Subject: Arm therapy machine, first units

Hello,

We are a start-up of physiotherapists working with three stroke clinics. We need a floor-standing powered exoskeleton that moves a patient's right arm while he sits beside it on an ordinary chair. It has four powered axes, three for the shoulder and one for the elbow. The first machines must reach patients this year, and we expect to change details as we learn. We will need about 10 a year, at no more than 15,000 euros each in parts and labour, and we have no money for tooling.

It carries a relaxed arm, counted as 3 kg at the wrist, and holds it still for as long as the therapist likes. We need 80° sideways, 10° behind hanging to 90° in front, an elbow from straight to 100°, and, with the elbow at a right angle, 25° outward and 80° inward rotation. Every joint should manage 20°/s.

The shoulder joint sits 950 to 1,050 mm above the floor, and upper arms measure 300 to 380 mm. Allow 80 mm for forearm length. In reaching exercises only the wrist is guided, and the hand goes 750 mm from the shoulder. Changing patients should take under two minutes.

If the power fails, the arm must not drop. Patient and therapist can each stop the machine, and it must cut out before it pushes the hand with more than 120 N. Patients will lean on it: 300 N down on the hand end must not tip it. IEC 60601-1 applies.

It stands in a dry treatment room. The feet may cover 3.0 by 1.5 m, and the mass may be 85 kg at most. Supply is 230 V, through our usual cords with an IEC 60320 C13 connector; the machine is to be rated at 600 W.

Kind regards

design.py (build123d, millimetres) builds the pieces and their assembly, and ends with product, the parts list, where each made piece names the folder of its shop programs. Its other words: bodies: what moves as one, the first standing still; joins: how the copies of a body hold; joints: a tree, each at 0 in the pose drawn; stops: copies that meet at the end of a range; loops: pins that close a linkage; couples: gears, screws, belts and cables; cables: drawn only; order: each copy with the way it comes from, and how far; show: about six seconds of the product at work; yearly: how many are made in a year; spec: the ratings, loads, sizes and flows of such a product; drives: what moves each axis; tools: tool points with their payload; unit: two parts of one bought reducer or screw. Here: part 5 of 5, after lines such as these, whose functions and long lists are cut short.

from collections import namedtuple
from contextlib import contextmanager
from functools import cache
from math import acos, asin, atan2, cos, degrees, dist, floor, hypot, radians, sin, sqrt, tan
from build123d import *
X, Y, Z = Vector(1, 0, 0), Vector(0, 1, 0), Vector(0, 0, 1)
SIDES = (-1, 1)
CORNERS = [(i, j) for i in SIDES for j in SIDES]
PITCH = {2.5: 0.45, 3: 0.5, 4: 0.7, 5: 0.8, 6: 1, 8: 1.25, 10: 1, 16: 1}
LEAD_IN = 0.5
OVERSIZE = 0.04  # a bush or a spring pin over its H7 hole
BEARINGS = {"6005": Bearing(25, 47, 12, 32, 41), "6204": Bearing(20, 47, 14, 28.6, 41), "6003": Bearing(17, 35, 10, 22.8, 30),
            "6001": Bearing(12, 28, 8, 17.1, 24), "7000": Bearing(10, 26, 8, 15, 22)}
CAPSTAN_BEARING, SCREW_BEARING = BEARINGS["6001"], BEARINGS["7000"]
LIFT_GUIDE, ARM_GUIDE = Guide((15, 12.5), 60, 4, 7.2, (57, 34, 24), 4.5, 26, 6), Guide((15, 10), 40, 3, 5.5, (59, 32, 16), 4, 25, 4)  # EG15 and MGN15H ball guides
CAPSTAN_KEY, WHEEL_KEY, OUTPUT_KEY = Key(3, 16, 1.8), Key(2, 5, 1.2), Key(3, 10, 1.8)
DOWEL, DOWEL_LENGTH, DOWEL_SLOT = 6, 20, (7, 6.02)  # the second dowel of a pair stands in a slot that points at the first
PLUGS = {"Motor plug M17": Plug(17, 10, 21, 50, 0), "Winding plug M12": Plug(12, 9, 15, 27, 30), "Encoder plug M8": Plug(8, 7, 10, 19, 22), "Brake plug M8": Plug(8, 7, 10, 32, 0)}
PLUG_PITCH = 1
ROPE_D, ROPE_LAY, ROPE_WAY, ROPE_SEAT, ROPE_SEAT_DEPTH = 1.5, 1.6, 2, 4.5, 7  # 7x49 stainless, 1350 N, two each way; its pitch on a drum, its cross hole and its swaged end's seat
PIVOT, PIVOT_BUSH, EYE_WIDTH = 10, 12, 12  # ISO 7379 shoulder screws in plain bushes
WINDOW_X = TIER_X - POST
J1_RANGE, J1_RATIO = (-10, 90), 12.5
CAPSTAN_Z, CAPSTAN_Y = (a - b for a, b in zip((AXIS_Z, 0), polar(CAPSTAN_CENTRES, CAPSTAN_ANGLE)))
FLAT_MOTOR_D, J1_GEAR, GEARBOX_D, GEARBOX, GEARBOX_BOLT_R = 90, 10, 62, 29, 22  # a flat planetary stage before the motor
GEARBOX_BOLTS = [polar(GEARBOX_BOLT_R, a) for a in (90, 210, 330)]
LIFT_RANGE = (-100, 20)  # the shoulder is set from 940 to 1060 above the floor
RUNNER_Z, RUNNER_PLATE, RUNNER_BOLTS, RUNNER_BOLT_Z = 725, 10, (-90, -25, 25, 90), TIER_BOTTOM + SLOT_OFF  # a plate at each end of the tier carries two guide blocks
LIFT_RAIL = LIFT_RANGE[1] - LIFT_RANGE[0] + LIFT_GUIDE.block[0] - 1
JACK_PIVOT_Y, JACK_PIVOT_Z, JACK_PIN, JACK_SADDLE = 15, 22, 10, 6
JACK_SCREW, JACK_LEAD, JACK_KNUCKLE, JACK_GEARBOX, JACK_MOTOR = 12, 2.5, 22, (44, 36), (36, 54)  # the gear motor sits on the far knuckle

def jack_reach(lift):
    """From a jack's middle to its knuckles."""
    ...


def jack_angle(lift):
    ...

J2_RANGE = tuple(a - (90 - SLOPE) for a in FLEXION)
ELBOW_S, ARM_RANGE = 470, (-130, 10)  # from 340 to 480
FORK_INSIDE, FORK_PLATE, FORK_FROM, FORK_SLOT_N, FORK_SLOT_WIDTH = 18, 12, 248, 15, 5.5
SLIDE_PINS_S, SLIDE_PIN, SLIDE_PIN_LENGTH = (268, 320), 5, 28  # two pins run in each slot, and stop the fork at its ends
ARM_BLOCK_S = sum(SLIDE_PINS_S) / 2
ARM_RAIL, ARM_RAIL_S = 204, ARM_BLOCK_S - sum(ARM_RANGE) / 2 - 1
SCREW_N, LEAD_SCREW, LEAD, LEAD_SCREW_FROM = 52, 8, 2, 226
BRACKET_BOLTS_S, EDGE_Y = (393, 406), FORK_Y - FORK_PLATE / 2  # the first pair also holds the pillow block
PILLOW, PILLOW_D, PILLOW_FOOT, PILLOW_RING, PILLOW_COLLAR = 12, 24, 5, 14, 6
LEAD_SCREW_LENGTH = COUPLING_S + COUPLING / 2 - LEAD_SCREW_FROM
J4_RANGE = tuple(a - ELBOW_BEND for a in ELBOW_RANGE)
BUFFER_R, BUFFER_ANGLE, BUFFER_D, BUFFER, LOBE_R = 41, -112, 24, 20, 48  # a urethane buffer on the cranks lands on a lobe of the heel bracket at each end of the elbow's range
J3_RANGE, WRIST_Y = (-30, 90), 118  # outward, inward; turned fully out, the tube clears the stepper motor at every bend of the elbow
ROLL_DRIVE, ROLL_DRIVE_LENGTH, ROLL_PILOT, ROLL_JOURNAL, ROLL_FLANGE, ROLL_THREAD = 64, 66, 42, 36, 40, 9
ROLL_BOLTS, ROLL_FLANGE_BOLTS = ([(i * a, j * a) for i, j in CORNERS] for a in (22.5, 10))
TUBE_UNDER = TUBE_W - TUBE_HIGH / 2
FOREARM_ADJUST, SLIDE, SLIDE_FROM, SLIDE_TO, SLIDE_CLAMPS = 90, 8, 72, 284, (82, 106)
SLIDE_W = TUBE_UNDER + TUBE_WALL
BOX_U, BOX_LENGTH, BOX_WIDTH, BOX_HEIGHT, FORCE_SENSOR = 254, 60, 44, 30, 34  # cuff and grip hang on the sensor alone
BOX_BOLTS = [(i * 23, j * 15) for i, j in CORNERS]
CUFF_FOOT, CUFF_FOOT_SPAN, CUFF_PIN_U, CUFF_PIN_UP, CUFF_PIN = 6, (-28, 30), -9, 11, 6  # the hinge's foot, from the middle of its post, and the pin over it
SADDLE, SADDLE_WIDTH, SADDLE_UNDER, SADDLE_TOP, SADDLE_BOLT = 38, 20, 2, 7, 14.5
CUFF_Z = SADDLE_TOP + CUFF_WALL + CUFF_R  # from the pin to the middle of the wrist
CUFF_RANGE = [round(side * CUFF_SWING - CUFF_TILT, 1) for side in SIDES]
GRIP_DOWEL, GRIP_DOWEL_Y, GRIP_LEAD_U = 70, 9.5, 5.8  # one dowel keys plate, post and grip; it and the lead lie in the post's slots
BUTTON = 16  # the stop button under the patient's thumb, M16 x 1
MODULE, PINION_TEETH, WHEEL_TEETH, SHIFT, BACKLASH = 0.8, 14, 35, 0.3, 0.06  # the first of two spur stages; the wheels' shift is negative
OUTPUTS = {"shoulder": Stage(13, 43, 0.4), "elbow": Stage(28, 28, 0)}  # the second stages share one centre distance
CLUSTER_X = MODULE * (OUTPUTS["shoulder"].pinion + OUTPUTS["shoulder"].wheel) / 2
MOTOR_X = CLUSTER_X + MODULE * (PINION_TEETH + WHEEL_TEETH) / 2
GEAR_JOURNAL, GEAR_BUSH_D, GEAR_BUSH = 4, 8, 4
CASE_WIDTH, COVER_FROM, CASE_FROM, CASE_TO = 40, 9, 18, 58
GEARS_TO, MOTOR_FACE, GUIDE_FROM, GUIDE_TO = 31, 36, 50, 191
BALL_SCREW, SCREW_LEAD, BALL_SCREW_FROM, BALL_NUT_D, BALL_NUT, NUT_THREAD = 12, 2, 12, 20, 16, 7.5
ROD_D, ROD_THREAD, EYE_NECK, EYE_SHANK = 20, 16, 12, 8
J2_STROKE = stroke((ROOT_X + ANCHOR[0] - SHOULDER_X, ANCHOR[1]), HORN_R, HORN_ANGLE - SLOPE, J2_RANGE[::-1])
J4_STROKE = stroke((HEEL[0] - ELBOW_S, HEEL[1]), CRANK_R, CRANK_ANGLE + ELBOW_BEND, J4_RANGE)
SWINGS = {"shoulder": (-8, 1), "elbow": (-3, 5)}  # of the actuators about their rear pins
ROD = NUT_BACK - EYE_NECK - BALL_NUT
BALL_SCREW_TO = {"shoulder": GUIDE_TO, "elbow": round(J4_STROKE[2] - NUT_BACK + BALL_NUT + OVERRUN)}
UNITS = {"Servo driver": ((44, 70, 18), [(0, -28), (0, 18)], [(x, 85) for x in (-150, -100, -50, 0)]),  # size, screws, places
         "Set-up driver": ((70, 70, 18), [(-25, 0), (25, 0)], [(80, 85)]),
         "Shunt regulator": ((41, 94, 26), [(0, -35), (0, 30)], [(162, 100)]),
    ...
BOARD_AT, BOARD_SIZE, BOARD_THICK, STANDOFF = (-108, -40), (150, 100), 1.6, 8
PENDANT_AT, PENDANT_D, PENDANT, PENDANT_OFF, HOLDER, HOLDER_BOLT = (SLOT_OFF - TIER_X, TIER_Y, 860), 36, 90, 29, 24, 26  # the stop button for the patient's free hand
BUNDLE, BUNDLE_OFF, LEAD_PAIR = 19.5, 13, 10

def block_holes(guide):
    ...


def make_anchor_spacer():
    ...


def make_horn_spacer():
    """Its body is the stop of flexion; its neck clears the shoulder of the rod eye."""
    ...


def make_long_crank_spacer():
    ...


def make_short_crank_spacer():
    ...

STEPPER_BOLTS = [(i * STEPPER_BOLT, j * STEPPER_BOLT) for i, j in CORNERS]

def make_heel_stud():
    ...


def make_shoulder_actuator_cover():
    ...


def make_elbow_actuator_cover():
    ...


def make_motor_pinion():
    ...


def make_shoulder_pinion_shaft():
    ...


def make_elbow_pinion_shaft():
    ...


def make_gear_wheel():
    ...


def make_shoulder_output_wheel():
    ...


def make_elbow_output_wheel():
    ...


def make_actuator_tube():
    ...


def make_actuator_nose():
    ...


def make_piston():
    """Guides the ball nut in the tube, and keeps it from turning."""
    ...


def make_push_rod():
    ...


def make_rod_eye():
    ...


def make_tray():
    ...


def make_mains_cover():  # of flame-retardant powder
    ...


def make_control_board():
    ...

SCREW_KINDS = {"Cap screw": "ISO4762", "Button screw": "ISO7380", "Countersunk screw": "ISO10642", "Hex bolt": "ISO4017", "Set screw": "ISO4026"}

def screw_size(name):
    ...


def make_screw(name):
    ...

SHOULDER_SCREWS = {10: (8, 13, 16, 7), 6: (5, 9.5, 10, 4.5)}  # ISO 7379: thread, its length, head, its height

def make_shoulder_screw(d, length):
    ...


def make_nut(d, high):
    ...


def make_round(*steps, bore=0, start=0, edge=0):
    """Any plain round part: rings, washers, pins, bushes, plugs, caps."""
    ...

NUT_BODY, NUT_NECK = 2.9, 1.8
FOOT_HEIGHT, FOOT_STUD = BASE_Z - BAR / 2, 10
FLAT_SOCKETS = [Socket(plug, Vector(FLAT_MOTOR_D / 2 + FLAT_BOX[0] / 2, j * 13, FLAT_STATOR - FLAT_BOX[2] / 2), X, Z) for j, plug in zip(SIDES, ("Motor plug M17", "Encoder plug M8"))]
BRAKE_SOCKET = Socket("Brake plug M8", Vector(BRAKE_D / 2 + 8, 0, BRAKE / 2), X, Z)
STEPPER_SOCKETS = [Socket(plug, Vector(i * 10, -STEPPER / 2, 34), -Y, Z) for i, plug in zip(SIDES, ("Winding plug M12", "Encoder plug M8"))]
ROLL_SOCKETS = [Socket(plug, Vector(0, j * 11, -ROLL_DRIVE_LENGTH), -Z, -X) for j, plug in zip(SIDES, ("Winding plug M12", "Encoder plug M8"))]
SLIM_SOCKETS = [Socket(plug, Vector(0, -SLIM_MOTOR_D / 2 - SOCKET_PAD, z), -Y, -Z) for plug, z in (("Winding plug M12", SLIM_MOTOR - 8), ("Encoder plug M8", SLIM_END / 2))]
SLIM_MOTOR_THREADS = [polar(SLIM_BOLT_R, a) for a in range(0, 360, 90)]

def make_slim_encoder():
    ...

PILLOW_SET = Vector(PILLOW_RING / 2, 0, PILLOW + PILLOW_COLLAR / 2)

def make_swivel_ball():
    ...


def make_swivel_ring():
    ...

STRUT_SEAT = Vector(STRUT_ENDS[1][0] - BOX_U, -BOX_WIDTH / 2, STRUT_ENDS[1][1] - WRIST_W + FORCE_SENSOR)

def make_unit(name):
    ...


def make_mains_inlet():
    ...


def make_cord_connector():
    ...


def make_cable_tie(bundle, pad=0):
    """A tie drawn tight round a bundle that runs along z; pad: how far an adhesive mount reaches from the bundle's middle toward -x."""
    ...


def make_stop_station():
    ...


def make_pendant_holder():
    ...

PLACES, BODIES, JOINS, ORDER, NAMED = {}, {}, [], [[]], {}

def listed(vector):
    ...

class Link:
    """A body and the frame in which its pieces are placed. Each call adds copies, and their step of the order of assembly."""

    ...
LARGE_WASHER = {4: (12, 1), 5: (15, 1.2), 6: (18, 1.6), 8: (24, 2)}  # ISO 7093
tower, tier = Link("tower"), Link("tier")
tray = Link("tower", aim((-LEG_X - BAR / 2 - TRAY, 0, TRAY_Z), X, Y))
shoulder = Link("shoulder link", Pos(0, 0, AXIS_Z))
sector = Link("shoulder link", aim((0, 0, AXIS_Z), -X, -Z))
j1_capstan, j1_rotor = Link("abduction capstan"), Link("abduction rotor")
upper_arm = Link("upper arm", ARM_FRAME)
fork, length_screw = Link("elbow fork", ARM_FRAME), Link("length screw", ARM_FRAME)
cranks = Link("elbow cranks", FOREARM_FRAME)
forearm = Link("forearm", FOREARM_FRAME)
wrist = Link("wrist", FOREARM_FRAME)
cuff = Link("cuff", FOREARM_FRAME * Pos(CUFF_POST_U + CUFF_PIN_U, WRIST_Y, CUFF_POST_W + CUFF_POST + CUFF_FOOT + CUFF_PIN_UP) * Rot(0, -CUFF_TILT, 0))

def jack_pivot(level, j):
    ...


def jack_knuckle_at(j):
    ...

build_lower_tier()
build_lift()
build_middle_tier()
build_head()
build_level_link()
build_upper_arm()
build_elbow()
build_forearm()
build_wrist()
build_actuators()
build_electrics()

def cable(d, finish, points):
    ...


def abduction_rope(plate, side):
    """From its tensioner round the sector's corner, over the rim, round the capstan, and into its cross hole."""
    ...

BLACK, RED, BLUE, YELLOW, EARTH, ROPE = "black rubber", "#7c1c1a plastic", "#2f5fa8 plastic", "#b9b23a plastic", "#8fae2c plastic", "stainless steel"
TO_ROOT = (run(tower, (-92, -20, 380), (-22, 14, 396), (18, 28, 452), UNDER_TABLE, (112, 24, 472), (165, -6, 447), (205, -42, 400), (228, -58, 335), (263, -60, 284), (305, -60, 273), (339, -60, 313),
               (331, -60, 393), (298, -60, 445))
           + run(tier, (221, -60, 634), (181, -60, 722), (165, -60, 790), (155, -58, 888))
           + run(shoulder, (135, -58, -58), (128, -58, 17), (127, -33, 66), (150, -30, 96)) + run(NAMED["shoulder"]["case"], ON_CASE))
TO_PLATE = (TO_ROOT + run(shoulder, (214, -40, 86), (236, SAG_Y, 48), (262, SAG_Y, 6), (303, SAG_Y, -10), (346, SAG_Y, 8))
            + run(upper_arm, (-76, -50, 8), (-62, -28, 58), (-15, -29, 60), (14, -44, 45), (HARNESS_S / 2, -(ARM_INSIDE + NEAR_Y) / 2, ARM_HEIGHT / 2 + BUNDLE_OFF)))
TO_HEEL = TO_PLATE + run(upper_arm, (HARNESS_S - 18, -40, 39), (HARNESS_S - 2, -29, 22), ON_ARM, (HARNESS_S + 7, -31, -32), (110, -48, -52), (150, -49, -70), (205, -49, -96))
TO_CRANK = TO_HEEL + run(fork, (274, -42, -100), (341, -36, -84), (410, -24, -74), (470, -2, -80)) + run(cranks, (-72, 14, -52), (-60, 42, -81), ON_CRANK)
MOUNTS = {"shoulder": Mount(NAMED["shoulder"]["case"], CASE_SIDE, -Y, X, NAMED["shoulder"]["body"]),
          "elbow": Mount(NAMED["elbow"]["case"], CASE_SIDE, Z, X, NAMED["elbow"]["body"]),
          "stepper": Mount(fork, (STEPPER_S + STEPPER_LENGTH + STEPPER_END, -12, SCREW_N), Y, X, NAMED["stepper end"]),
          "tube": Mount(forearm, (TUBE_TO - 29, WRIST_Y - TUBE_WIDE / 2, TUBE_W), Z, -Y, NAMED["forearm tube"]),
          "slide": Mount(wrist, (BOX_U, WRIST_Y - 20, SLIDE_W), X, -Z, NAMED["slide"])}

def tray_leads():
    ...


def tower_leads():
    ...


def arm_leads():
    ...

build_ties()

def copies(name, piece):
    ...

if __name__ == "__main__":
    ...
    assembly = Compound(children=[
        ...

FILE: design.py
        *copies("Slim motor encoder", make_slim_encoder()),  # Slim motor encoder
        *copies("Motor pinion", make_motor_pinion()),  # Motor pinion
        *copies("Shoulder pinion shaft", make_shoulder_pinion_shaft()),  # Shoulder pinion shaft
        *copies("Elbow pinion shaft", make_elbow_pinion_shaft()),  # Elbow pinion shaft
        *copies("Gear wheel", make_gear_wheel()),  # Gear wheel
        *copies("Shoulder output wheel", make_shoulder_output_wheel()),  # Shoulder output wheel
        *copies("Elbow output wheel", make_elbow_output_wheel()),  # Elbow output wheel
        *copies("Gear bush", make_round((GEAR_BUSH_D + OVERSIZE, GEAR_BUSH), bore=GEAR_JOURNAL + 0.02)),  # Gear bush
        *copies("Thin nut M10x1", make_nut(10, 5)),  # Thin nut M10x1
        *copies("Thin nut M8", make_nut(8, 4)),  # Thin nut M8
        *copies("Shoulder actuator cover", make_shoulder_actuator_cover()),  # Shoulder actuator cover
        *copies("Pivot bush", make_round((PIVOT_BUSH + OVERSIZE, EYE_WIDTH), bore=PIVOT + 0.02)),  # Pivot bush
        *copies("Piston", make_piston()),  # Piston
        *copies("Push rod", make_push_rod()),  # Push rod
        *copies("Actuator tube", make_actuator_tube()),  # Actuator tube
        *copies("Actuator nose", make_actuator_nose()),  # Actuator nose
        *copies("Rod eye", make_rod_eye()),  # Rod eye
        *copies("Anchor spacer", make_anchor_spacer()),  # Anchor spacer
        *copies("Shoulder screw 10x90", make_shoulder_screw(10, 90)),  # Shoulder screw 10x90
        *copies("Horn spacer", make_horn_spacer()),  # Horn spacer
        *copies("Shoulder screw 10x100", make_shoulder_screw(10, 100)),  # Shoulder screw 10x100
        *copies("Elbow actuator cover", make_elbow_actuator_cover()),  # Elbow actuator cover
        *copies("Heel stud", make_heel_stud()),  # Heel stud
        *copies("Swivel bearing ring", make_swivel_ring()),  # Swivel bearing ring
        *copies("Swivel bearing ball", make_swivel_ball()),  # Swivel bearing ball
        *copies("Long crank spacer", make_long_crank_spacer()),  # Long crank spacer
        *copies("Short crank spacer", make_short_crank_spacer()),  # Short crank spacer
        *copies("Shoulder screw 10x30", make_shoulder_screw(10, 30)),  # Shoulder screw 10x30
        *copies("Shoulder screw 10x50", make_shoulder_screw(10, 50)),  # Shoulder screw 10x50
        *copies("Elbow buffer", make_round((BUFFER_D, BUFFER), bore=PIVOT, edge=LEAD_IN)),  # Elbow buffer
        *copies("Tray", make_tray()),  # Tray
        *copies("Mains cover", make_mains_cover()),  # Mains cover
        *copies("Insert M4", make_round((5, 8), bore=4, start=-8)),  # Insert M4
        *copies("Standoff", make_round((4.2, STANDOFF), bore=3)),  # Standoff
        *copies("Earth stud", make_round((4, 12))),  # Earth stud
        *copies("Nut M4", make_nut(4, 3.2)),  # Nut M4
        *copies("Lock nut M3", make_nut(3, 4)),  # Lock nut M3
        *copies("Servo driver", make_unit("Servo driver")),  # Servo driver
        *copies("Set-up driver", make_unit("Set-up driver")),  # Set-up driver
        *copies("Power supply", make_unit("Power supply")),  # Power supply
        *copies("Contactor", make_unit("Contactor")),  # Contactor
        *copies("Safety relay", make_unit("Safety relay")),  # Safety relay
        *copies("Shunt regulator", make_unit("Shunt regulator")),  # Shunt regulator
        *copies("Fuse block", make_unit("Fuse block")),  # Fuse block
        *copies("Control board", make_control_board()),  # Control board
        *copies("Mains inlet", make_mains_inlet()),  # Mains inlet
        *copies("Cord connector", make_cord_connector()),  # Cord connector
        *copies("Tie mount", make_cable_tie(BUNDLE, BUNDLE_OFF)),  # Tie mount
        *copies("Lead mount", make_cable_tie(LEAD_PAIR, BUNDLE_OFF)),  # Lead mount
        *copies("Cable tie", make_cable_tie(BUNDLE)),  # Cable tie
        *copies("Stop station", make_stop_station()),  # Stop station
        *copies("Stop mushroom", make_round((22, 10), (40, 12), edge=3)),  # Stop mushroom
        *copies("Reset button", make_round((22, 4), (16, 3), edge=1)),  # Reset button
        *copies("Key switch", make_round((22, 4), (14, 8), edge=1)),  # Key switch
        *copies("Pendant holder", make_pendant_holder()),  # Pendant holder
        *copies("Stop pendant", make_round((PENDANT_D, PENDANT), (PENDANT_D + 6, 8), start=-PENDANT, edge=1)),  # Stop pendant
        *copies("Pendant mushroom", make_round((20, 8), (32, 10), edge=3)),  # Pendant mushroom
        *copies("Button screw M3x8", make_screw("Button screw M3x8")),  # Button screw M3x8
        *copies("Button screw M3x10", make_screw("Button screw M3x10")),  # Button screw M3x10
        *copies("Button screw M4x8", make_screw("Button screw M4x8")),  # Button screw M4x8
        *copies("Button screw M5x10", make_screw("Button screw M5x10")),  # Button screw M5x10
        *copies("Button screw M6x10", make_screw("Button screw M6x10")),  # Button screw M6x10
        *copies("Button screw M6x12", make_screw("Button screw M6x12")),  # Button screw M6x12
        *copies("Button screw M6x16", make_screw("Button screw M6x16")),  # Button screw M6x16
        *copies("Button screw M6x20", make_screw("Button screw M6x20")),  # Button screw M6x20
        *copies("Button screw M8x16", make_screw("Button screw M8x16")),  # Button screw M8x16
        *copies("Cap screw M2.5x10", make_screw("Cap screw M2.5x10")),  # Cap screw M2.5x10
        *copies("Cap screw M3x10", make_screw("Cap screw M3x10")),  # Cap screw M3x10
        *copies("Cap screw M3x12", make_screw("Cap screw M3x12")),  # Cap screw M3x12
        *copies("Cap screw M3x16", make_screw("Cap screw M3x16")),  # Cap screw M3x16
        *copies("Cap screw M3x18", make_screw("Cap screw M3x18")),  # Cap screw M3x18
        *copies("Cap screw M4x14", make_screw("Cap screw M4x14")),  # Cap screw M4x14
        *copies("Cap screw M4x16", make_screw("Cap screw M4x16")),  # Cap screw M4x16
        *copies("Cap screw M4x20", make_screw("Cap screw M4x20")),  # Cap screw M4x20
        *copies("Cap screw M4x25", make_screw("Cap screw M4x25")),  # Cap screw M4x25
        *copies("Cap screw M4x50", make_screw("Cap screw M4x50")),  # Cap screw M4x50
        *copies("Cap screw M5x10", make_screw("Cap screw M5x10")),  # Cap screw M5x10
        *copies("Cap screw M5x12", make_screw("Cap screw M5x12")),  # Cap screw M5x12
        *copies("Cap screw M5x16", make_screw("Cap screw M5x16")),  # Cap screw M5x16
        *copies("Cap screw M5x20", make_screw("Cap screw M5x20")),  # Cap screw M5x20
        *copies("Cap screw M5x35", make_screw("Cap screw M5x35")),  # Cap screw M5x35
        *copies("Cap screw M5x45", make_screw("Cap screw M5x45")),  # Cap screw M5x45
        *copies("Cap screw M5x70", make_screw("Cap screw M5x70")),  # Cap screw M5x70
        *copies("Cap screw M5x80", make_screw("Cap screw M5x80")),  # Cap screw M5x80
        *copies("Cap screw M6x16", make_screw("Cap screw M6x16")),  # Cap screw M6x16
        *copies("Cap screw M6x25", make_screw("Cap screw M6x25")),  # Cap screw M6x25
        *copies("Cap screw M8x45", make_screw("Cap screw M8x45")),  # Cap screw M8x45
        *copies("Cap screw M8x70", make_screw("Cap screw M8x70")),  # Cap screw M8x70
        *copies("Countersunk screw M3x8", make_screw("Countersunk screw M3x8")),  # Countersunk screw M3x8
        *copies("Countersunk screw M4x20", make_screw("Countersunk screw M4x20")),  # Countersunk screw M4x20
        *copies("Countersunk screw M5x16", make_screw("Countersunk screw M5x16")),  # Countersunk screw M5x16
        *copies("Countersunk screw M5x20", make_screw("Countersunk screw M5x20")),  # Countersunk screw M5x20
        *copies("Countersunk screw M5x25", make_screw("Countersunk screw M5x25")),  # Countersunk screw M5x25

        *copies("Countersunk screw M6x16", make_screw("Countersunk screw M6x16")),  # Countersunk screw M6x16
        *copies("Countersunk screw M8x25", make_screw("Countersunk screw M8x25")),  # Countersunk screw M8x25
        *copies("Hex bolt M5x12", make_screw("Hex bolt M5x12")),  # Hex bolt M5x12
        *copies("Hex bolt M6x30", make_screw("Hex bolt M6x30")),  # Hex bolt M6x30
        *copies("Hex bolt M8x16", make_screw("Hex bolt M8x16")),  # Hex bolt M8x16
        *copies("Set screw M3x3", make_screw("Set screw M3x3")),  # Set screw M3x3
        *copies("Set screw M4x8", make_screw("Set screw M4x8")),  # Set screw M4x8
        *copies("Set screw M5x12", make_screw("Set screw M5x12")),  # Set screw M5x12
    ])


# ================================================================ the product
def made(material, finish, *names):
    return {name: {"folder": name.lower().replace(" ", "_"), "material": material, "finish": finish} for name in names}


def bought(name, finish, material, grams, *threads, **more):
    return {"bought": name, "finish": finish, "material": material, "grams": grams, **({"threads": list(threads)} if threads else {}), **more}


def thread(size, z0, z1, x=0, y=0, male=False, pitch=None):
    return {"male": male, "d": size, "pitch": pitch or PITCH[size], "from": [x, y, z0], "to": [x, y, z1]}


def cross_thread(size, at, way, depth):
    return {"male": False, "d": size, "pitch": PITCH[size], "from": listed(at), "to": listed(at + way * depth)}


def socket_threads(*sockets):
    return [{"male": True, "d": PLUGS[plug].thread, "pitch": PLUG_PITCH, "from": listed(at), "to": listed(at + out * PLUGS[plug].reach)} for plug, at, out, _ in sockets]


def shoulder_screw(d, length):
    size, tail, *_ = SHOULDER_SCREWS[d]
    return bought(f"shoulder screw ISO 7379 {d}x{length}, M{size}", "steel", "steel", round(0.0062 * d * d * (length + 25)), thread(size, -length, -length - tail, male=True))


def block_threads(guide):
    return [thread(guide.screw, guide.block[2], guide.block[2] - guide.thread, x, y) for x, y in block_holes(guide)]


def unit_threads(name):
    return [thread(4, 0, 8, x, y) for x, y in UNITS[name][1]]


FLAT_MOTOR = f"planetary gearbox {J1_GEAR} to 1, 8 N m, with flat brushless servo motor 90 mm, 90 W, 0.56 N m at 5 A, Hall sensors and multi-turn SSI encoder"
SLIM = "slim DC servo motor 35 mm, 24 V 90 W, 0.1 N m at 3.5 A, 1 N m stalled, with multi-turn SSI encoder and power-off brake 0.15 N m 24 V 3 W"
ROLL_UNIT = "servo actuator 64 mm with strain wave gear 100 to 1, 15 N m at 3.5 A, 17 N m at 4 A, 24 V, crossed-roller bearing for 40 N m, multi-turn SSI encoder and power-off brake 24 V 3 W that holds 24 N m"
STEPPER_UNIT = "stepper motor NEMA 17, 0.5 N m at 2 A, 0.3 N m at 450 rpm, with encoder"
LEAD_SCREW_UNIT = f"lead screw Tr{LEAD_SCREW}x{LEAD}, {LEAD_SCREW_LENGTH:g} long, self-locking, with bronze flange nut"
PILLOW_UNIT = f"pillow block ball bearing {LEAD_SCREW} mm, with set screw in its inner ring, 600 N axial"
JACK = f"electric scissor jack 24 V 2.5 A, lifts 375 N at its lowest, with self-locking lead screw Tr{JACK_SCREW}x{JACK_LEAD}, gear motor 1.2 N m at 120 rpm and Hall counter"
J1_BRAKE = "spring-applied brake 9 N m with two friction discs, 24 V 16 W, with hand release"
BALL_SCREWS = {name: f"ball screw {BALL_SCREW}x{SCREW_LEAD} with nut, {to - BALL_SCREW_FROM} long, 2.9 kN dynamic, 4.6 kN static" for name, to in BALL_SCREW_TO.items()}
SWIVEL_BEARING = "spherical plain bearing ISO 12240 GE 8 C, 8x16x8, 5.8 kN"
PLUG_RATINGS = {"Motor plug M17": ("motor plug M17 with screw lock, 4 poles of 14 A and 5 of 3.6 A, for cable to 11 mm", 45),
                "Winding plug M12": ("angled power plug M12 with screw lock, T-coded, 63 V 12 A, for cable to 8 mm", 16),
                "Encoder plug M8": ("angled signal plug M8 with screw lock, 8 poles, 30 V 1.5 A, for cable to 5.5 mm", 7),
                "Brake plug M8": ("plug M8 with screw lock, 3 poles, 60 V 4 A, for cable to 5 mm", 6)}
SCREW_THREAD = thread(SCREW_BEARING.bore, BALL_SCREW_FROM, CASE_FROM + 1.5, male=True)
STOP = "emergency stop station, latching, 2 break contacts, with reset button and key switch"
HAND_STOP = "hand-held emergency stop, latching, 2 break contacts, with coiled lead"
PIECES = {
    **made("aluminium 6063-T6", "anodised aluminium", "Base beam", "Base rail", "Base rung", "Outrigger", "Leg", "Table beam", "Table rail", "Table tie", "Lower post",
           "Middle post", "Cross member", "Side beam", "Head post", "Cuff post", "Grip post", "Forearm tube", "Actuator tube"),
    **made("aluminium 6061-T6", "aluminium", "Shaft spacer", "Sector hub", "Motor hanger", "Bearing hanger", "Hanger bridge", "Root block", "Level plate", "Trapezoid plate",
           "Upper arm plate", "Inner arm plate", "Anchor spacer", "Horn spacer", "Long crank spacer", "Short crank spacer", "Flexion spacer", "Arm block", "Arm standoff",
           "Slide carrier", "Nut block", "Motor bracket", "Sensor dog", "Slotted plate", "Heel bracket", "Heel spacer", "Outer crank", "Forearm crank", "Rotation bracket",
           "Tube plug", "Forearm slide", "Wrist plate", "Wrist strut", "Cuff foot", "Cuff saddle"),
    **made("aluminium 6061-T6", "black paint", "Actuator case", "Shoulder actuator cover", "Elbow actuator cover"),
    **made("aluminium 6061-T6", "#1f3a34 paint", "Bearing housing"),
    **made("aluminium 5052-H32", "aluminium", "Tray"),
    **made("steel C45", "blackened steel", "Abduction shaft", "Shaft cap", "Flexion shaft", "Elbow shaft", "Stop bush"),
    **made("alloy steel 42CrMo4", "blackened steel", "Stop pin", "Heel stud"),  # from quenched and tempered bar
    **made("alloy steel 42CrMo4", "steel", "Motor pinion", "Shoulder pinion shaft", "Elbow pinion shaft", "Gear wheel",
           "Shoulder output wheel", "Elbow output wheel"),  # likewise, 300 HB; they run in grease, at 600 MPa on flanks that bear 750
    **made("stainless steel 303", "stainless steel", "Abduction capstan", "Push rod", "Rod eye"),
    **made("mild steel S235", "zinc steel", "Outrigger plate", "Lift plate", "Runner plate"),
    **made("PA12", "#e6e4da plastic", "Abduction fork"),
    **made("acetal (POM)", "black plastic", "Grip"),
    **made("PA12", "black plastic", "Cuff shell", "Actuator nose", "Piston", "Slide shoe", "Mains cover"),
    **made("PA12", "#c9cbcd plastic", "Wrist box"),
    **made("FR4", "green", "Control board"),
    **made("aluminium 6061-T6", "aluminium", "Lift stop"),
    **made("mild steel S235", "zinc steel", "Switch cam"),
    **{name: {"bought": f"{SCREW_KINDS[screw_size(name)[0]]} {name.split()[-1]}", **({"finish": "zinc steel"} if name.startswith(("Countersunk", "Hex")) else {})}
       for name in PLACES if name.rsplit(" M", 1)[0] in SCREW_KINDS},
    **{f"Bearing {size} {ring} ring": {"bought": f"BEARING {size}"} for size in BEARINGS if size != "7000" for ring in ("outer", "inner")},
    **{f"Bearing 7000 {ring} ring": bought("angular-contact ball bearing 7000A, 10x26x8, 2.7 kN axial", "steel", "steel", grams) for ring, grams in (("outer", 13), ("inner", 6))},
    **{name: bought(rating, "black plastic", "PA6", grams, thread(PLUGS[name].thread, 0, PLUGS[name].reach + 2, pitch=PLUG_PITCH)) for name, (rating, grams) in PLUG_RATINGS.items()},
    **{f"Spring pin 8x{length}": bought(f"coiled spring pin ISO 8750 8x{length}", "steel", "spring steel", length // 4) for length in (35, 50)},
    **{f"Shoulder screw {d}x{length}": shoulder_screw(d, length) for d, length in ((CUFF_PIN, SADDLE_WIDTH), (10, 30), (10, 50), (10, 90), (10, 100))},
    **{f"Corner bracket {leg}": bought(f"T-slot corner bracket {leg}x{leg}, die-cast", "#8f9396 paint", "aluminium", grams) for leg, grams in ((30, 18), (38, 32))},
    **{f"Large washer M{size}": bought(f"large washer ISO 7093 M{size}", "zinc steel", "steel", round(size ** 3 / 80, 1)) for size in LARGE_WASHER},
    "Lock nut M8": {"bought": "ISO7040 M8"}, "Thin nut M10x1": {"bought": "ISO4035 M10x1"}, "Nut M4": {"bought": "ISO4032 M4"},
    "Lock nut M3": {"bought": "ISO10511 M3"}, "Lock nut M5": {"bought": "ISO7040 M5"}, "Thin nut M8": {"bought": "ISO4035 M8"}, "Home magnet": {"bought": "MAGNET 8x5"},
    **{f"Dowel 6x{length}": {"bought": f"ISO2338 6x{length}"} for length in (DOWEL_LENGTH, 26, GRIP_DOWEL)}, f"Dowel {SLIDE_PIN}x{SLIDE_PIN_LENGTH}": {"bought": f"ISO2338 {SLIDE_PIN}x{SLIDE_PIN_LENGTH}"},
    **{f"Key {width}x{length}": bought(f"parallel key DIN 6885 A {width}x{width}x{length}", "steel", "steel", round(0.0075 * width ** 2 * length, 2)) for width, length, _ in (CAPSTAN_KEY, WHEEL_KEY, OUTPUT_KEY)},
    "Standoff": {"bought": f"STANDOFF M3x{STANDOFF}"}, "Earth stud": {"bought": "STUD M4x12"}, "Insert M4": {"bought": "INSERT M4x8"},
    "Wave washer M6": bought("wave spring washer 6.4x12x0.15, free height 1.4, 15 N at 0.6", "stainless steel", "stainless steel", 0.1, flexible=True),
    "Hammer nut": bought("hammer nut M6 for slot 8", "zinc steel", "steel", 3, thread(6, NUT_NECK, -NUT_BODY)),
    "Hammer nut M4": bought("hammer nut M4 for slot 8", "zinc steel", "steel", 3, thread(4, NUT_NECK, -NUT_BODY)),
    "Slot block": bought("sliding block M8 for slot 8", "zinc steel", "steel", 10, thread(8, 0, -4.6)),
    "Levelling foot": bought("levelling foot M8 with lock nut", "black plastic", "steel", 55, thread(8, FOOT_HEIGHT, FOOT_HEIGHT + FOOT_STUD, male=True)),
    "End cap 60": bought("profile end cap 60x60", "#4a5158 plastic", "PA6", 12), "End cap 40": bought("profile end cap 40x40", "#5a656c plastic", "PA6", 5),
    "End cap 80x40": bought("profile end cap 80x40", "#5a656c plastic", "PA6", 10),
    "Wire duct": bought("slotted wiring duct 25x25", "#55585a plastic", "PVC", 35),
    "Jack foot": bought(JACK, "black paint", "steel", 650), "Jack saddle": bought(JACK, "black paint", "steel", 220, *[thread(6, 0, JACK_SADDLE + 1, 0, j * JACK_PIVOT_Y) for j in SIDES]),
    "Jack lower arm": bought(JACK, "black paint", "steel", 240), "Jack upper arm": bought(JACK, "black paint", "steel", 230), "Jack drive": bought(JACK, "black paint", "steel", 700),
    "Jack screw": bought(JACK, "blackened steel", "steel", 320),
    "Jack nut": bought(JACK, "black paint", "steel", 100),
    "Lift rail": bought(f"ball guide rail EG15, {LIFT_RAIL} long", "steel", "steel", 220),
    "Lift block": bought("ball guide block EGH15CA, 7.8 kN", "steel", "steel", 150, *block_threads(LIFT_GUIDE)),
    "Arm rail": bought(f"ball guide rail MGN15, {ARM_RAIL} long", "stainless steel", "stainless steel", 215),
    "Arm guide block": bought("ball guide block MGN15H, 6.4 kN, 74 N m in roll, 58 N m in pitch and yaw", "stainless steel", "stainless steel", 92, *block_threads(ARM_GUIDE)),
    "Rope tensioner": bought("rope tensioner M4 with lock nut", "stainless steel", "stainless steel", 3, thread(4, 0, -10, male=True)),
    "Grease nipple": bought("grease nipple M4 with dust cap", "#2fa04c plastic", "steel", 2, thread(4, 0, -3, male=True)),
    "Stop sleeve": bought("urethane bush 10x16x12, 95 Shore A", "black rubber", "TPU", 2),
    "Elbow buffer": bought(f"urethane buffer {PIVOT}x{BUFFER_D}x{BUFFER}, 90 Shore A", "black rubber", "TPU", 11),
    "Swivel bearing ring": bought(SWIVEL_BEARING, "steel", "steel", 4), "Swivel bearing ball": bought(SWIVEL_BEARING, "steel", "steel", 4),
    "Flat motor stator": bought(FLAT_MOTOR, "aluminium", "steel", 410, *socket_threads(*FLAT_SOCKETS)), "Flat motor rotor": bought(FLAT_MOTOR, "blackened steel", "steel", 260),
    "Flat gearbox case": bought(FLAT_MOTOR, "steel", "steel", 430, *[thread(5, 0, 10, x, y) for x, y in GEARBOX_BOLTS]), "Flat gearbox output": bought(FLAT_MOTOR, "steel", "steel", 30),
    "Brake case": bought(J1_BRAKE, "zinc steel", "steel", 960, *socket_threads(BRAKE_SOCKET)), "Brake hub": bought(J1_BRAKE, "steel", "steel", 30),
    "Slim motor stator": bought(SLIM, "steel", "steel", 230, *[thread(2.5, 0, 6, x, y) for x, y in SLIM_MOTOR_THREADS], *socket_threads(SLIM_SOCKETS[0])),
    "Slim motor rotor": bought(SLIM, "steel", "steel", 85), "Slim motor brake": bought(SLIM, "black paint", "steel", 60),
    "Slim motor encoder": bought(SLIM, "black plastic", "PA6", 25, *socket_threads(SLIM_SOCKETS[1])),
    "Stepper stator": bought(STEPPER_UNIT, "black paint", "steel", 330, *[thread(3, 0, 5, x, y) for x, y in STEPPER_BOLTS], *socket_threads(*STEPPER_SOCKETS)),
    "Stepper rotor": bought(STEPPER_UNIT, "steel", "steel", 90), "Stepper encoder": bought(STEPPER_UNIT, "aluminium", "aluminium", 30),
    "Shaft coupling": bought("jaw coupling 19x25 with clamp hubs, 2 N m, bores 5 and 8", "blackened steel", "aluminium", 16),
    "Lead screw": bought(LEAD_SCREW_UNIT, "stainless steel", "stainless steel", 62), "Lead nut": bought(LEAD_SCREW_UNIT, "bronze", "bronze", 12),
    "Pillow block": bought(PILLOW_UNIT, "zinc steel", "zinc", 45), "Pillow block ring": bought(PILLOW_UNIT, "steel", "steel", 14, cross_thread(3, PILLOW_SET, -X, (PILLOW_RING - LEAD_SCREW) / 2)),
    "Rotation drive case": bought(ROLL_UNIT, "black paint", "aluminium", 960, *[thread(4, 0, -10, x, y) for x, y in ROLL_BOLTS], *socket_threads(*ROLL_SOCKETS)),
    "Rotation drive output": bought(ROLL_UNIT, "steel", "steel", 150, *[thread(5, TUBE_UNDER, TUBE_UNDER - ROLL_THREAD, x, y) for x, y in ROLL_FLANGE_BOLTS]),
    "Safety switch": bought("inductive safety switch 24 V, two channels, 8 mm range", "black plastic", "PA6", 35),
    **{f"{name.capitalize()} ball screw": bought(unit, "steel", "steel", round(0.75 * (BALL_SCREW_TO[name] - BALL_SCREW_FROM)), SCREW_THREAD) for name, unit in BALL_SCREWS.items()},
    **{f"{name.capitalize()} ball nut": bought(unit, "steel", "steel", 30, thread(ROD_THREAD, BALL_NUT, BALL_NUT + NUT_THREAD, male=True)) for name, unit in BALL_SCREWS.items()},
    "Pivot bush": bought("bronze bush 10x12x12", "bronze", "bronze", 3), "Gear bush": bought("sintered bronze bush 4x8x4", "bronze", "bronze", 1),
    "Home sensor": bought("Hall home sensor 5 V", "#3f5a48 plastic", "PA6", 8),
    "Force sensor": bought("three-axis force sensor 200 N, 30 N m, 5 V, with stops that bear 500 N and 60 N m, amplifier and 2 break contacts that open at 100 N", "black paint", "aluminium", 170,
                           *[thread(5, a, b, u, y) for u, y in BOX_BOLTS for a, b in ((0, 10), (FORCE_SENSOR, FORCE_SENSOR - 10))], cross_thread(3, STRUT_SEAT, Y, 8)),
    "Wrist strap": bought("padded hook-and-loop wrist strap", "black fabric", "foam", 25),
    "Grip stop button": bought("push button 16 mm, 2 break contacts, 24 V 1 A", "#3a1210 plastic", "PA6", 6, thread(BUTTON, 0, -14, male=True)),
    "Panel plug": bought("panel plug, 12 poles, keyed", "white plastic", "PA6", 12),
    "Servo driver": bought("servo driver 50 V, 8 A, 15 A peak, with current monitor, and a brake clamp that shorts the winding without supply", "black plastic", "aluminium", 90, *unit_threads("Servo driver")),
    "Set-up driver": bought("USB motion controller 24 V, for one stepper motor of 2.5 A with encoder and two DC motors of 3 A, kept in step by their Hall counters", "black plastic", "aluminium", 130,
                            *unit_threads("Set-up driver")),
    "Power supply": bought("medical power supply 230 V to 24 V 600 W, enclosed, with its own fan", "zinc steel", "steel", 1150, *unit_threads("Power supply")),
    "Contactor": bought("contactor 24 V coil, 32 A DC, with mirror contact", "#3c3f42 plastic", "PA6", 160, *unit_threads("Contactor")),
    "Safety relay": bought("two-channel safety relay 24 V, with three safety contacts, monitored reset and contactor feedback", "yellow plastic", "PA6", 180, *unit_threads("Safety relay")),
    "Shunt regulator": bought("shunt regulator 27 V, 50 W, with its braking resistor", "aluminium", "aluminium", 200, *unit_threads("Shunt regulator")),
    "Fuse block": bought("fused distribution block, 7 ways, 24 V 30 A", "#a8231c plastic", "PA6", 110, *unit_threads("Fuse block")),
    "Mains inlet": bought("IEC 60320 C14 inlet with switch and fuses, 250 V 6 A", "black plastic", "PA6", 45),
    "Cord connector": bought("mains cord connector IEC 60320 C13, with moulded strain relief", "black plastic", "PVC", 30),
    "Tie mount": bought("cable tie 3.6 with adhesive mount", "#3fc48a plastic", "PA6", 1), "Cable tie": bought("cable tie 3.6", "#3fc48a plastic", "PA6", 0.5),
    "Lead mount": bought("short cable tie 3.6 with adhesive stand-off", "black plastic", "PA6", 1),
    "Stop station": bought(STOP, "yellow plastic", "ABS", 150), "Stop mushroom": bought(STOP, "red plastic", "ABS", 20), "Reset button": bought(STOP, "blue plastic", "ABS", 3),
    "Key switch": bought(STOP, "black plastic", "ABS", 10),
    "Stop pendant": bought(HAND_STOP, "yellow plastic", "ABS", 90), "Pendant mushroom": bought(HAND_STOP, "red plastic", "ABS", 10),
    "Pendant holder": bought("wall holder for a hand-held button, 36 mm", "black plastic", "PA6", 25),
}
PIECES["Push rod"]["threads"] = [thread(ROD_THREAD, 0, EYE_SHANK + 2), thread(ROD_THREAD, ROD, ROD - EYE_SHANK - 2)]
PIECES["Rod eye"]["threads"] = [thread(ROD_THREAD, 0, EYE_SHANK, male=True)]


def joint(name, kind, on, moves, link, at, axis, **more):
    return {"name": name, "type": kind, "on": on.body, "moves": moves.body, "at": listed(link.point(at)), "axis": listed(link.way(axis)), **more}


def actuator_joints(drive, on, strokes):
    name, case = drive["name"], drive["case"]
    rod, screw, cluster, rotor = (Link(f"{name} {part}") for part in ("rod", "screw", "cluster", "rotor"))
    return [joint(f"{name} actuator swing", "hinge", on, case, tower, drive["rear"], -Y, range=list(SWINGS[name])),
            joint(f"{name} rod", "slide", case, rod, case, (0, 0, GUIDE_TO), Z, range=[round(v - strokes[0], 2) for v in strokes[1:]]),
            joint(f"{name} screw", "hinge", case, screw, case, (0, 0, GEARS_TO), Z),
            joint(f"{name} cluster", "hinge", case, cluster, case, (CLUSTER_X, 0, CASE_FROM), Z),
            joint(f"{name} motor", "hinge", case, rotor, case, (MOTOR_X, 0, MOTOR_FACE), Z)]


def actuator_couples(drive):
    name = drive["name"]
    return [{"follows": f"{name} screw", "drive": f"{name} rod", "ratio": -360 / SCREW_LEAD, "between": drive["ball_screw"], "unit": True},
            {"follows": f"{name} cluster", "drive": f"{name} screw", "ratio": -OUTPUTS[name].wheel / OUTPUTS[name].pinion, "between": drive["gears"][2:]},
            {"follows": f"{name} motor", "drive": f"{name} cluster", "ratio": -WHEEL_TEETH / PINION_TEETH, "between": drive["gears"][:2]}]


def jack_joints(jack):
    drive, screw, nut, arms, *_ = jack
    swing, travel = [round(jack_angle(z) - jack_angle(0), 2) for z in LIFT_RANGE], [round(2 * (jack_reach(0) - jack_reach(z)), 2) for z in LIFT_RANGE]
    return [*[joint(arms["lower", j].body, "hinge", tower, arms["lower", j], drive, jack_pivot("lower", j), j * X, range=swing) for j in SIDES],
            joint(drive.body, "hinge", arms["lower", 1], drive, drive, jack_knuckle_at(1), -X, range=swing),
            joint(screw.body, "hinge", drive, screw, drive, jack_knuckle_at(1), Y),
            joint(nut.body, "slide", drive, nut, drive, jack_knuckle_at(-1), Y, range=travel),
            *[joint(arms["upper", j].body, "hinge", knuckle, arms["upper", j], drive, jack_knuckle_at(j), -j * X, range=swing) for j, knuckle in zip(SIDES, (nut, drive))]]


def jack_loops(jack):
    pins = [(jack.arms["lower", -1], jack.nut, jack_knuckle_at(-1)), *[(jack.arms["upper", j], tier, jack_pivot("upper", j)) for j in SIDES]]
    return [{"between": [a.body, b.body], "at": listed(a.point(at)), "axis": [1, 0, 0]} for a, b, at in pins]


# Supply: 230 V, 3 A from the fused inlet to the power supply, under the mains cover; earth from the inlet to its stud and on to the power supply, and from a second stud to the frame.
# Drive rail: 24 V, 25 A from the power supply through both contactors to the fuse block; a fused pair to each servo driver, one to the set-up driver, and one to the shunt regulator,
#   which burns what a sinking arm feeds back; a spare pair to the wrist is sleeved, and its fuse left out.
# Logic rail: 24 V, 1.7 A from the power supply to the board, which feeds the safety relay and its three contacts, and makes 5 V, 1 A for its module, the encoders and the sensors.
# Each therapy axis: driver 1 to 4 to the winding (5 mm pair of 0.75 mm2 to an M12 power plug; 8 mm with the Hall lines to an M17 plug at abduction);
#   encoder to the board's SSI port (5 mm, 8 cores, M8 plug); board to driver (PWM, enable, current). Every plug at a motor is screwed on, and fits no socket of another kind.
# The drivers limit the current to 6 A at abduction, 4 A at flexion and rotation, and 4.5 A at the elbow: 18.5 A together.
# Set-up driver, used before the patient is strapped in: a 5 mm lead to each jack (winding 2.5 A, Hall counter), and two to the stepper motor (5 mm to the M12 plug of its windings, 2 A;
#   3 mm to the M8 plug of its encoder). It keeps both jacks in step, and zeroes them on the lift's lower stops. The home sensor (yellow lead, to the board) zeroes the arm's length.
# Brakes, all applied by springs: abduction by its own 3 mm lead (0.67 A); flexion, rotation and elbow by two cores of their encoder leads (0.13 A each).
#   The board lifts them only while the drivers are enabled; they fall with the enable, the watchdog, the safety relay, the supply or a broken lead. Lift and length lock themselves.
# Stops, in series on both channels of the safety relay: the tower's button (red lead), the pendant in the patient's free hand (coiled lead), the safety switch in the level link (3 mm lead),
#   and the grip's button and the force sensor's overload contacts (violet lead, through the wrist plug, with the three force signals). The relay stays off until the reset button is pressed
#   and both mirror contacts are shut. The therapist's key bridges the safety switch, for extension with a bent elbow and the upper arm set in.
# The relay's first and second contacts feed one contactor's coil each, and its third the brakes, each by a yellow lead of its own. Each coil returns through its own plug
#   and transistor on the board, whose watchdog drops contactors and brakes if the module stalls. The module reads all three contacts.
# The therapy axes' encoders are absolute, so none of them is homed.
# Computer: the board's blue USB lead and the set-up driver's black one, both unplugged.
CABLES = [cable(ROPE_D, ROPE, abduction_rope(cheek, side)) for cheek, side in CORNERS] + tray_leads() + tower_leads() + arm_leads()

product = {
    "name": "Upper-limb rehabilitation exoskeleton",
    "yearly": 10,
    "pieces": PIECES,
    "bodies": BODIES,
    "joins": JOINS,
    "joints": [
        joint("lift", "slide", tower, tier, tower, (0, 0, RUNNER_Z), Z, range=list(LIFT_RANGE)),
        joint("abduction", "hinge", tier, shoulder, shoulder, (0, 0, 0), -X, range=list(J1_RANGE)),
        joint("flexion", "hinge", shoulder, upper_arm, upper_arm, (0, 0, 0), -Y, range=list(J2_RANGE)),
        joint("upper arm length", "slide", upper_arm, fork, fork, (ARM_BLOCK_S, FORK_INSIDE, 0), X, range=list(ARM_RANGE)),
        joint("elbow", "hinge", fork, cranks, cranks, (0, 0, 0), -Y, range=list(J4_RANGE)),
        joint("rotation", "hinge", cranks, forearm, forearm, (0, WRIST_Y, 0), Z, range=list(J3_RANGE)),
        joint("forearm length", "slide", forearm, wrist, wrist, (SLIDE_CLAMPS[0], WRIST_Y, SLIDE_W), X, range=[0, FOREARM_ADJUST], holds_by=[NAMED["forearm clamp"], NAMED["forearm tube"]]),
        joint("cuff", "hinge", wrist, cuff, cuff, (0, 0, 0), -Y, range=CUFF_RANGE, holds_by=[NAMED["cuff washer"], NAMED["cuff foot"]]),
        joint("abduction capstan", "hinge", tier, j1_capstan, tier, (0, CAPSTAN_Y, CAPSTAN_Z), -X),
        joint("abduction motor", "hinge", tier, j1_rotor, tier, (WINDOW_X + GEARBOX, CAPSTAN_Y, CAPSTAN_Z), -X),
        joint("length screw", "hinge", fork, length_screw, fork, (BRACKET_BOLTS_S[0], 0, SCREW_N), X),
        *[part for jack in NAMED["jacks"] for part in jack_joints(jack)],
        *actuator_joints(NAMED["shoulder"], shoulder, J2_STROKE),
        *actuator_joints(NAMED["elbow"], fork, J4_STROKE),
    ],
    "loops": [{"between": ["shoulder rod", upper_arm.body], "at": listed(NAMED["shoulder"]["front"]), "axis": [0, 1, 0]},
              {"between": ["elbow rod", cranks.body], "at": listed(NAMED["elbow"]["front"]), "axis": [0, 1, 0]},
              *[loop for jack in NAMED["jacks"] for loop in jack_loops(jack)]],
    "couples": [
        {"follows": "abduction capstan", "drive": "abduction", "ratio": -J1_RATIO, "cable": True},
        {"follows": "abduction motor", "drive": "abduction capstan", "ratio": J1_GEAR, "between": [NAMED["J1 motor"][1], NAMED["J1 output"]], "unit": True},
        {"follows": "length screw", "drive": "upper arm length", "ratio": 360 / LEAD, "between": NAMED["lead screw"], "unit": True},
        *[{"follows": jack.screw.body, "drive": jack.nut.body, "ratio": -360 / JACK_LEAD, "between": jack.thread, "unit": True} for jack in NAMED["jacks"]],
        *actuator_couples(NAMED["shoulder"]),
        *actuator_couples(NAMED["elbow"]),
    ],
    "stops": [{"joint": name, "at": at, "between": pair} for name, span, pairs in (
        ("lift", LIFT_RANGE, [[NAMED["lift block", 1, -1], NAMED["lift stop", 1, -1, end]] for end in SIDES]),
        ("abduction", J1_RANGE, [[NAMED["stop sleeve"], stop] for stop in NAMED["abduction stops"]]),
        ("flexion", J2_RANGE, [[NAMED["arm block"], NAMED["level plates"][1]], [NAMED["Horn spacer"], NAMED["level plates"][1]]]),
        ("upper arm length", ARM_RANGE, [[NAMED["slide pins"][k], NAMED["fork plates"][0]] for k in (-1, 0)]),
        ("elbow", J4_RANGE, 2 * [[NAMED["buffer"], NAMED["fork plates"][1]]]),
        ("rotation", J3_RANGE, [[NAMED["rotation dog"], stop] for stop in NAMED["rotation stops"]]),
        ("cuff", CUFF_RANGE, 2 * [[NAMED["cuff saddle"], NAMED["cuff foot"]]]),
    ) for at, pair in zip(span, pairs)],
    "drives": [
        {"joint": "lift", "by": NAMED["jacks"][0].motor, "rated": 750, "peak": 900, "speed": 5, "brake": True},  # both jacks at their lowest, at 2.5 A and 3 A; their screws lock themselves
        {"joint": "abduction", "by": NAMED["J1 motor"], "rated": 59, "peak": 71, "speed": 60, "brake": True},  # 5 A and 6 A, 125 to 1, after losses; the brake holds 112 N m
        # Flexion and elbow are given at their least lever (25 and 28 mm) and their speed at the greatest (62 and 60 mm), where the same thrust makes 155 and 51 N m.
        # The controller scales the current limit by the lever, and the force sensor's contacts cut the drives if that fails.
        {"joint": "flexion", "by": NAMED["shoulder"]["motor"], "rated": 55, "peak": 63, "speed": 27, "brake": True},  # 2190 and 2500 N; the brake holds 3900 N
        {"joint": "elbow", "by": NAMED["elbow"]["motor"], "rated": 19, "peak": 24, "speed": 90, "brake": True},  # 665 and 850 N; the brake holds 1180 N; an overrun into the buffer makes 2400 N
        {"joint": "rotation", "by": NAMED["J3 drive"], "rated": 15, "peak": 17, "speed": 60, "brake": True},  # 3.5 A and 4 A, 100 to 1; the brake holds 24 N m
        {"joint": "upper arm length", "by": NAMED["stepper"], "rated": 250, "peak": 330, "speed": 15, "brake": True},  # 0.3 and 0.4 N m on a screw of 27% efficiency, which locks itself
    ],
    "tools": [{"on": NAMED["cuff"], "at": listed(cuff.point(Z * CUFF_Z)), "payload_kg": 3}],
    "cables": CABLES,
    "order": ORDER[0],
    "show": [{"move": {"lift": -70, "upper arm length": -90}, "seconds": 1.5},
             {"move": {"flexion": 33, "elbow": -70, "cuff": -20}, "seconds": 1.3},
             {"move": {"abduction": 55, "flexion": 5, "rotation": -15, "elbow": 0, "cuff": 0}, "seconds": 1.3},
             {"move": {"abduction": 10, "flexion": -35, "rotation": 60, "elbow": 10}, "seconds": 1.4},
             {"move": {"lift": 0, "upper arm length": 0, "abduction": 0, "flexion": 0, "rotation": 0, "elbow": 0}, "seconds": 1.5}],
    "spec": {"grams": 75000, "volts": 230, "watts": 600},
}
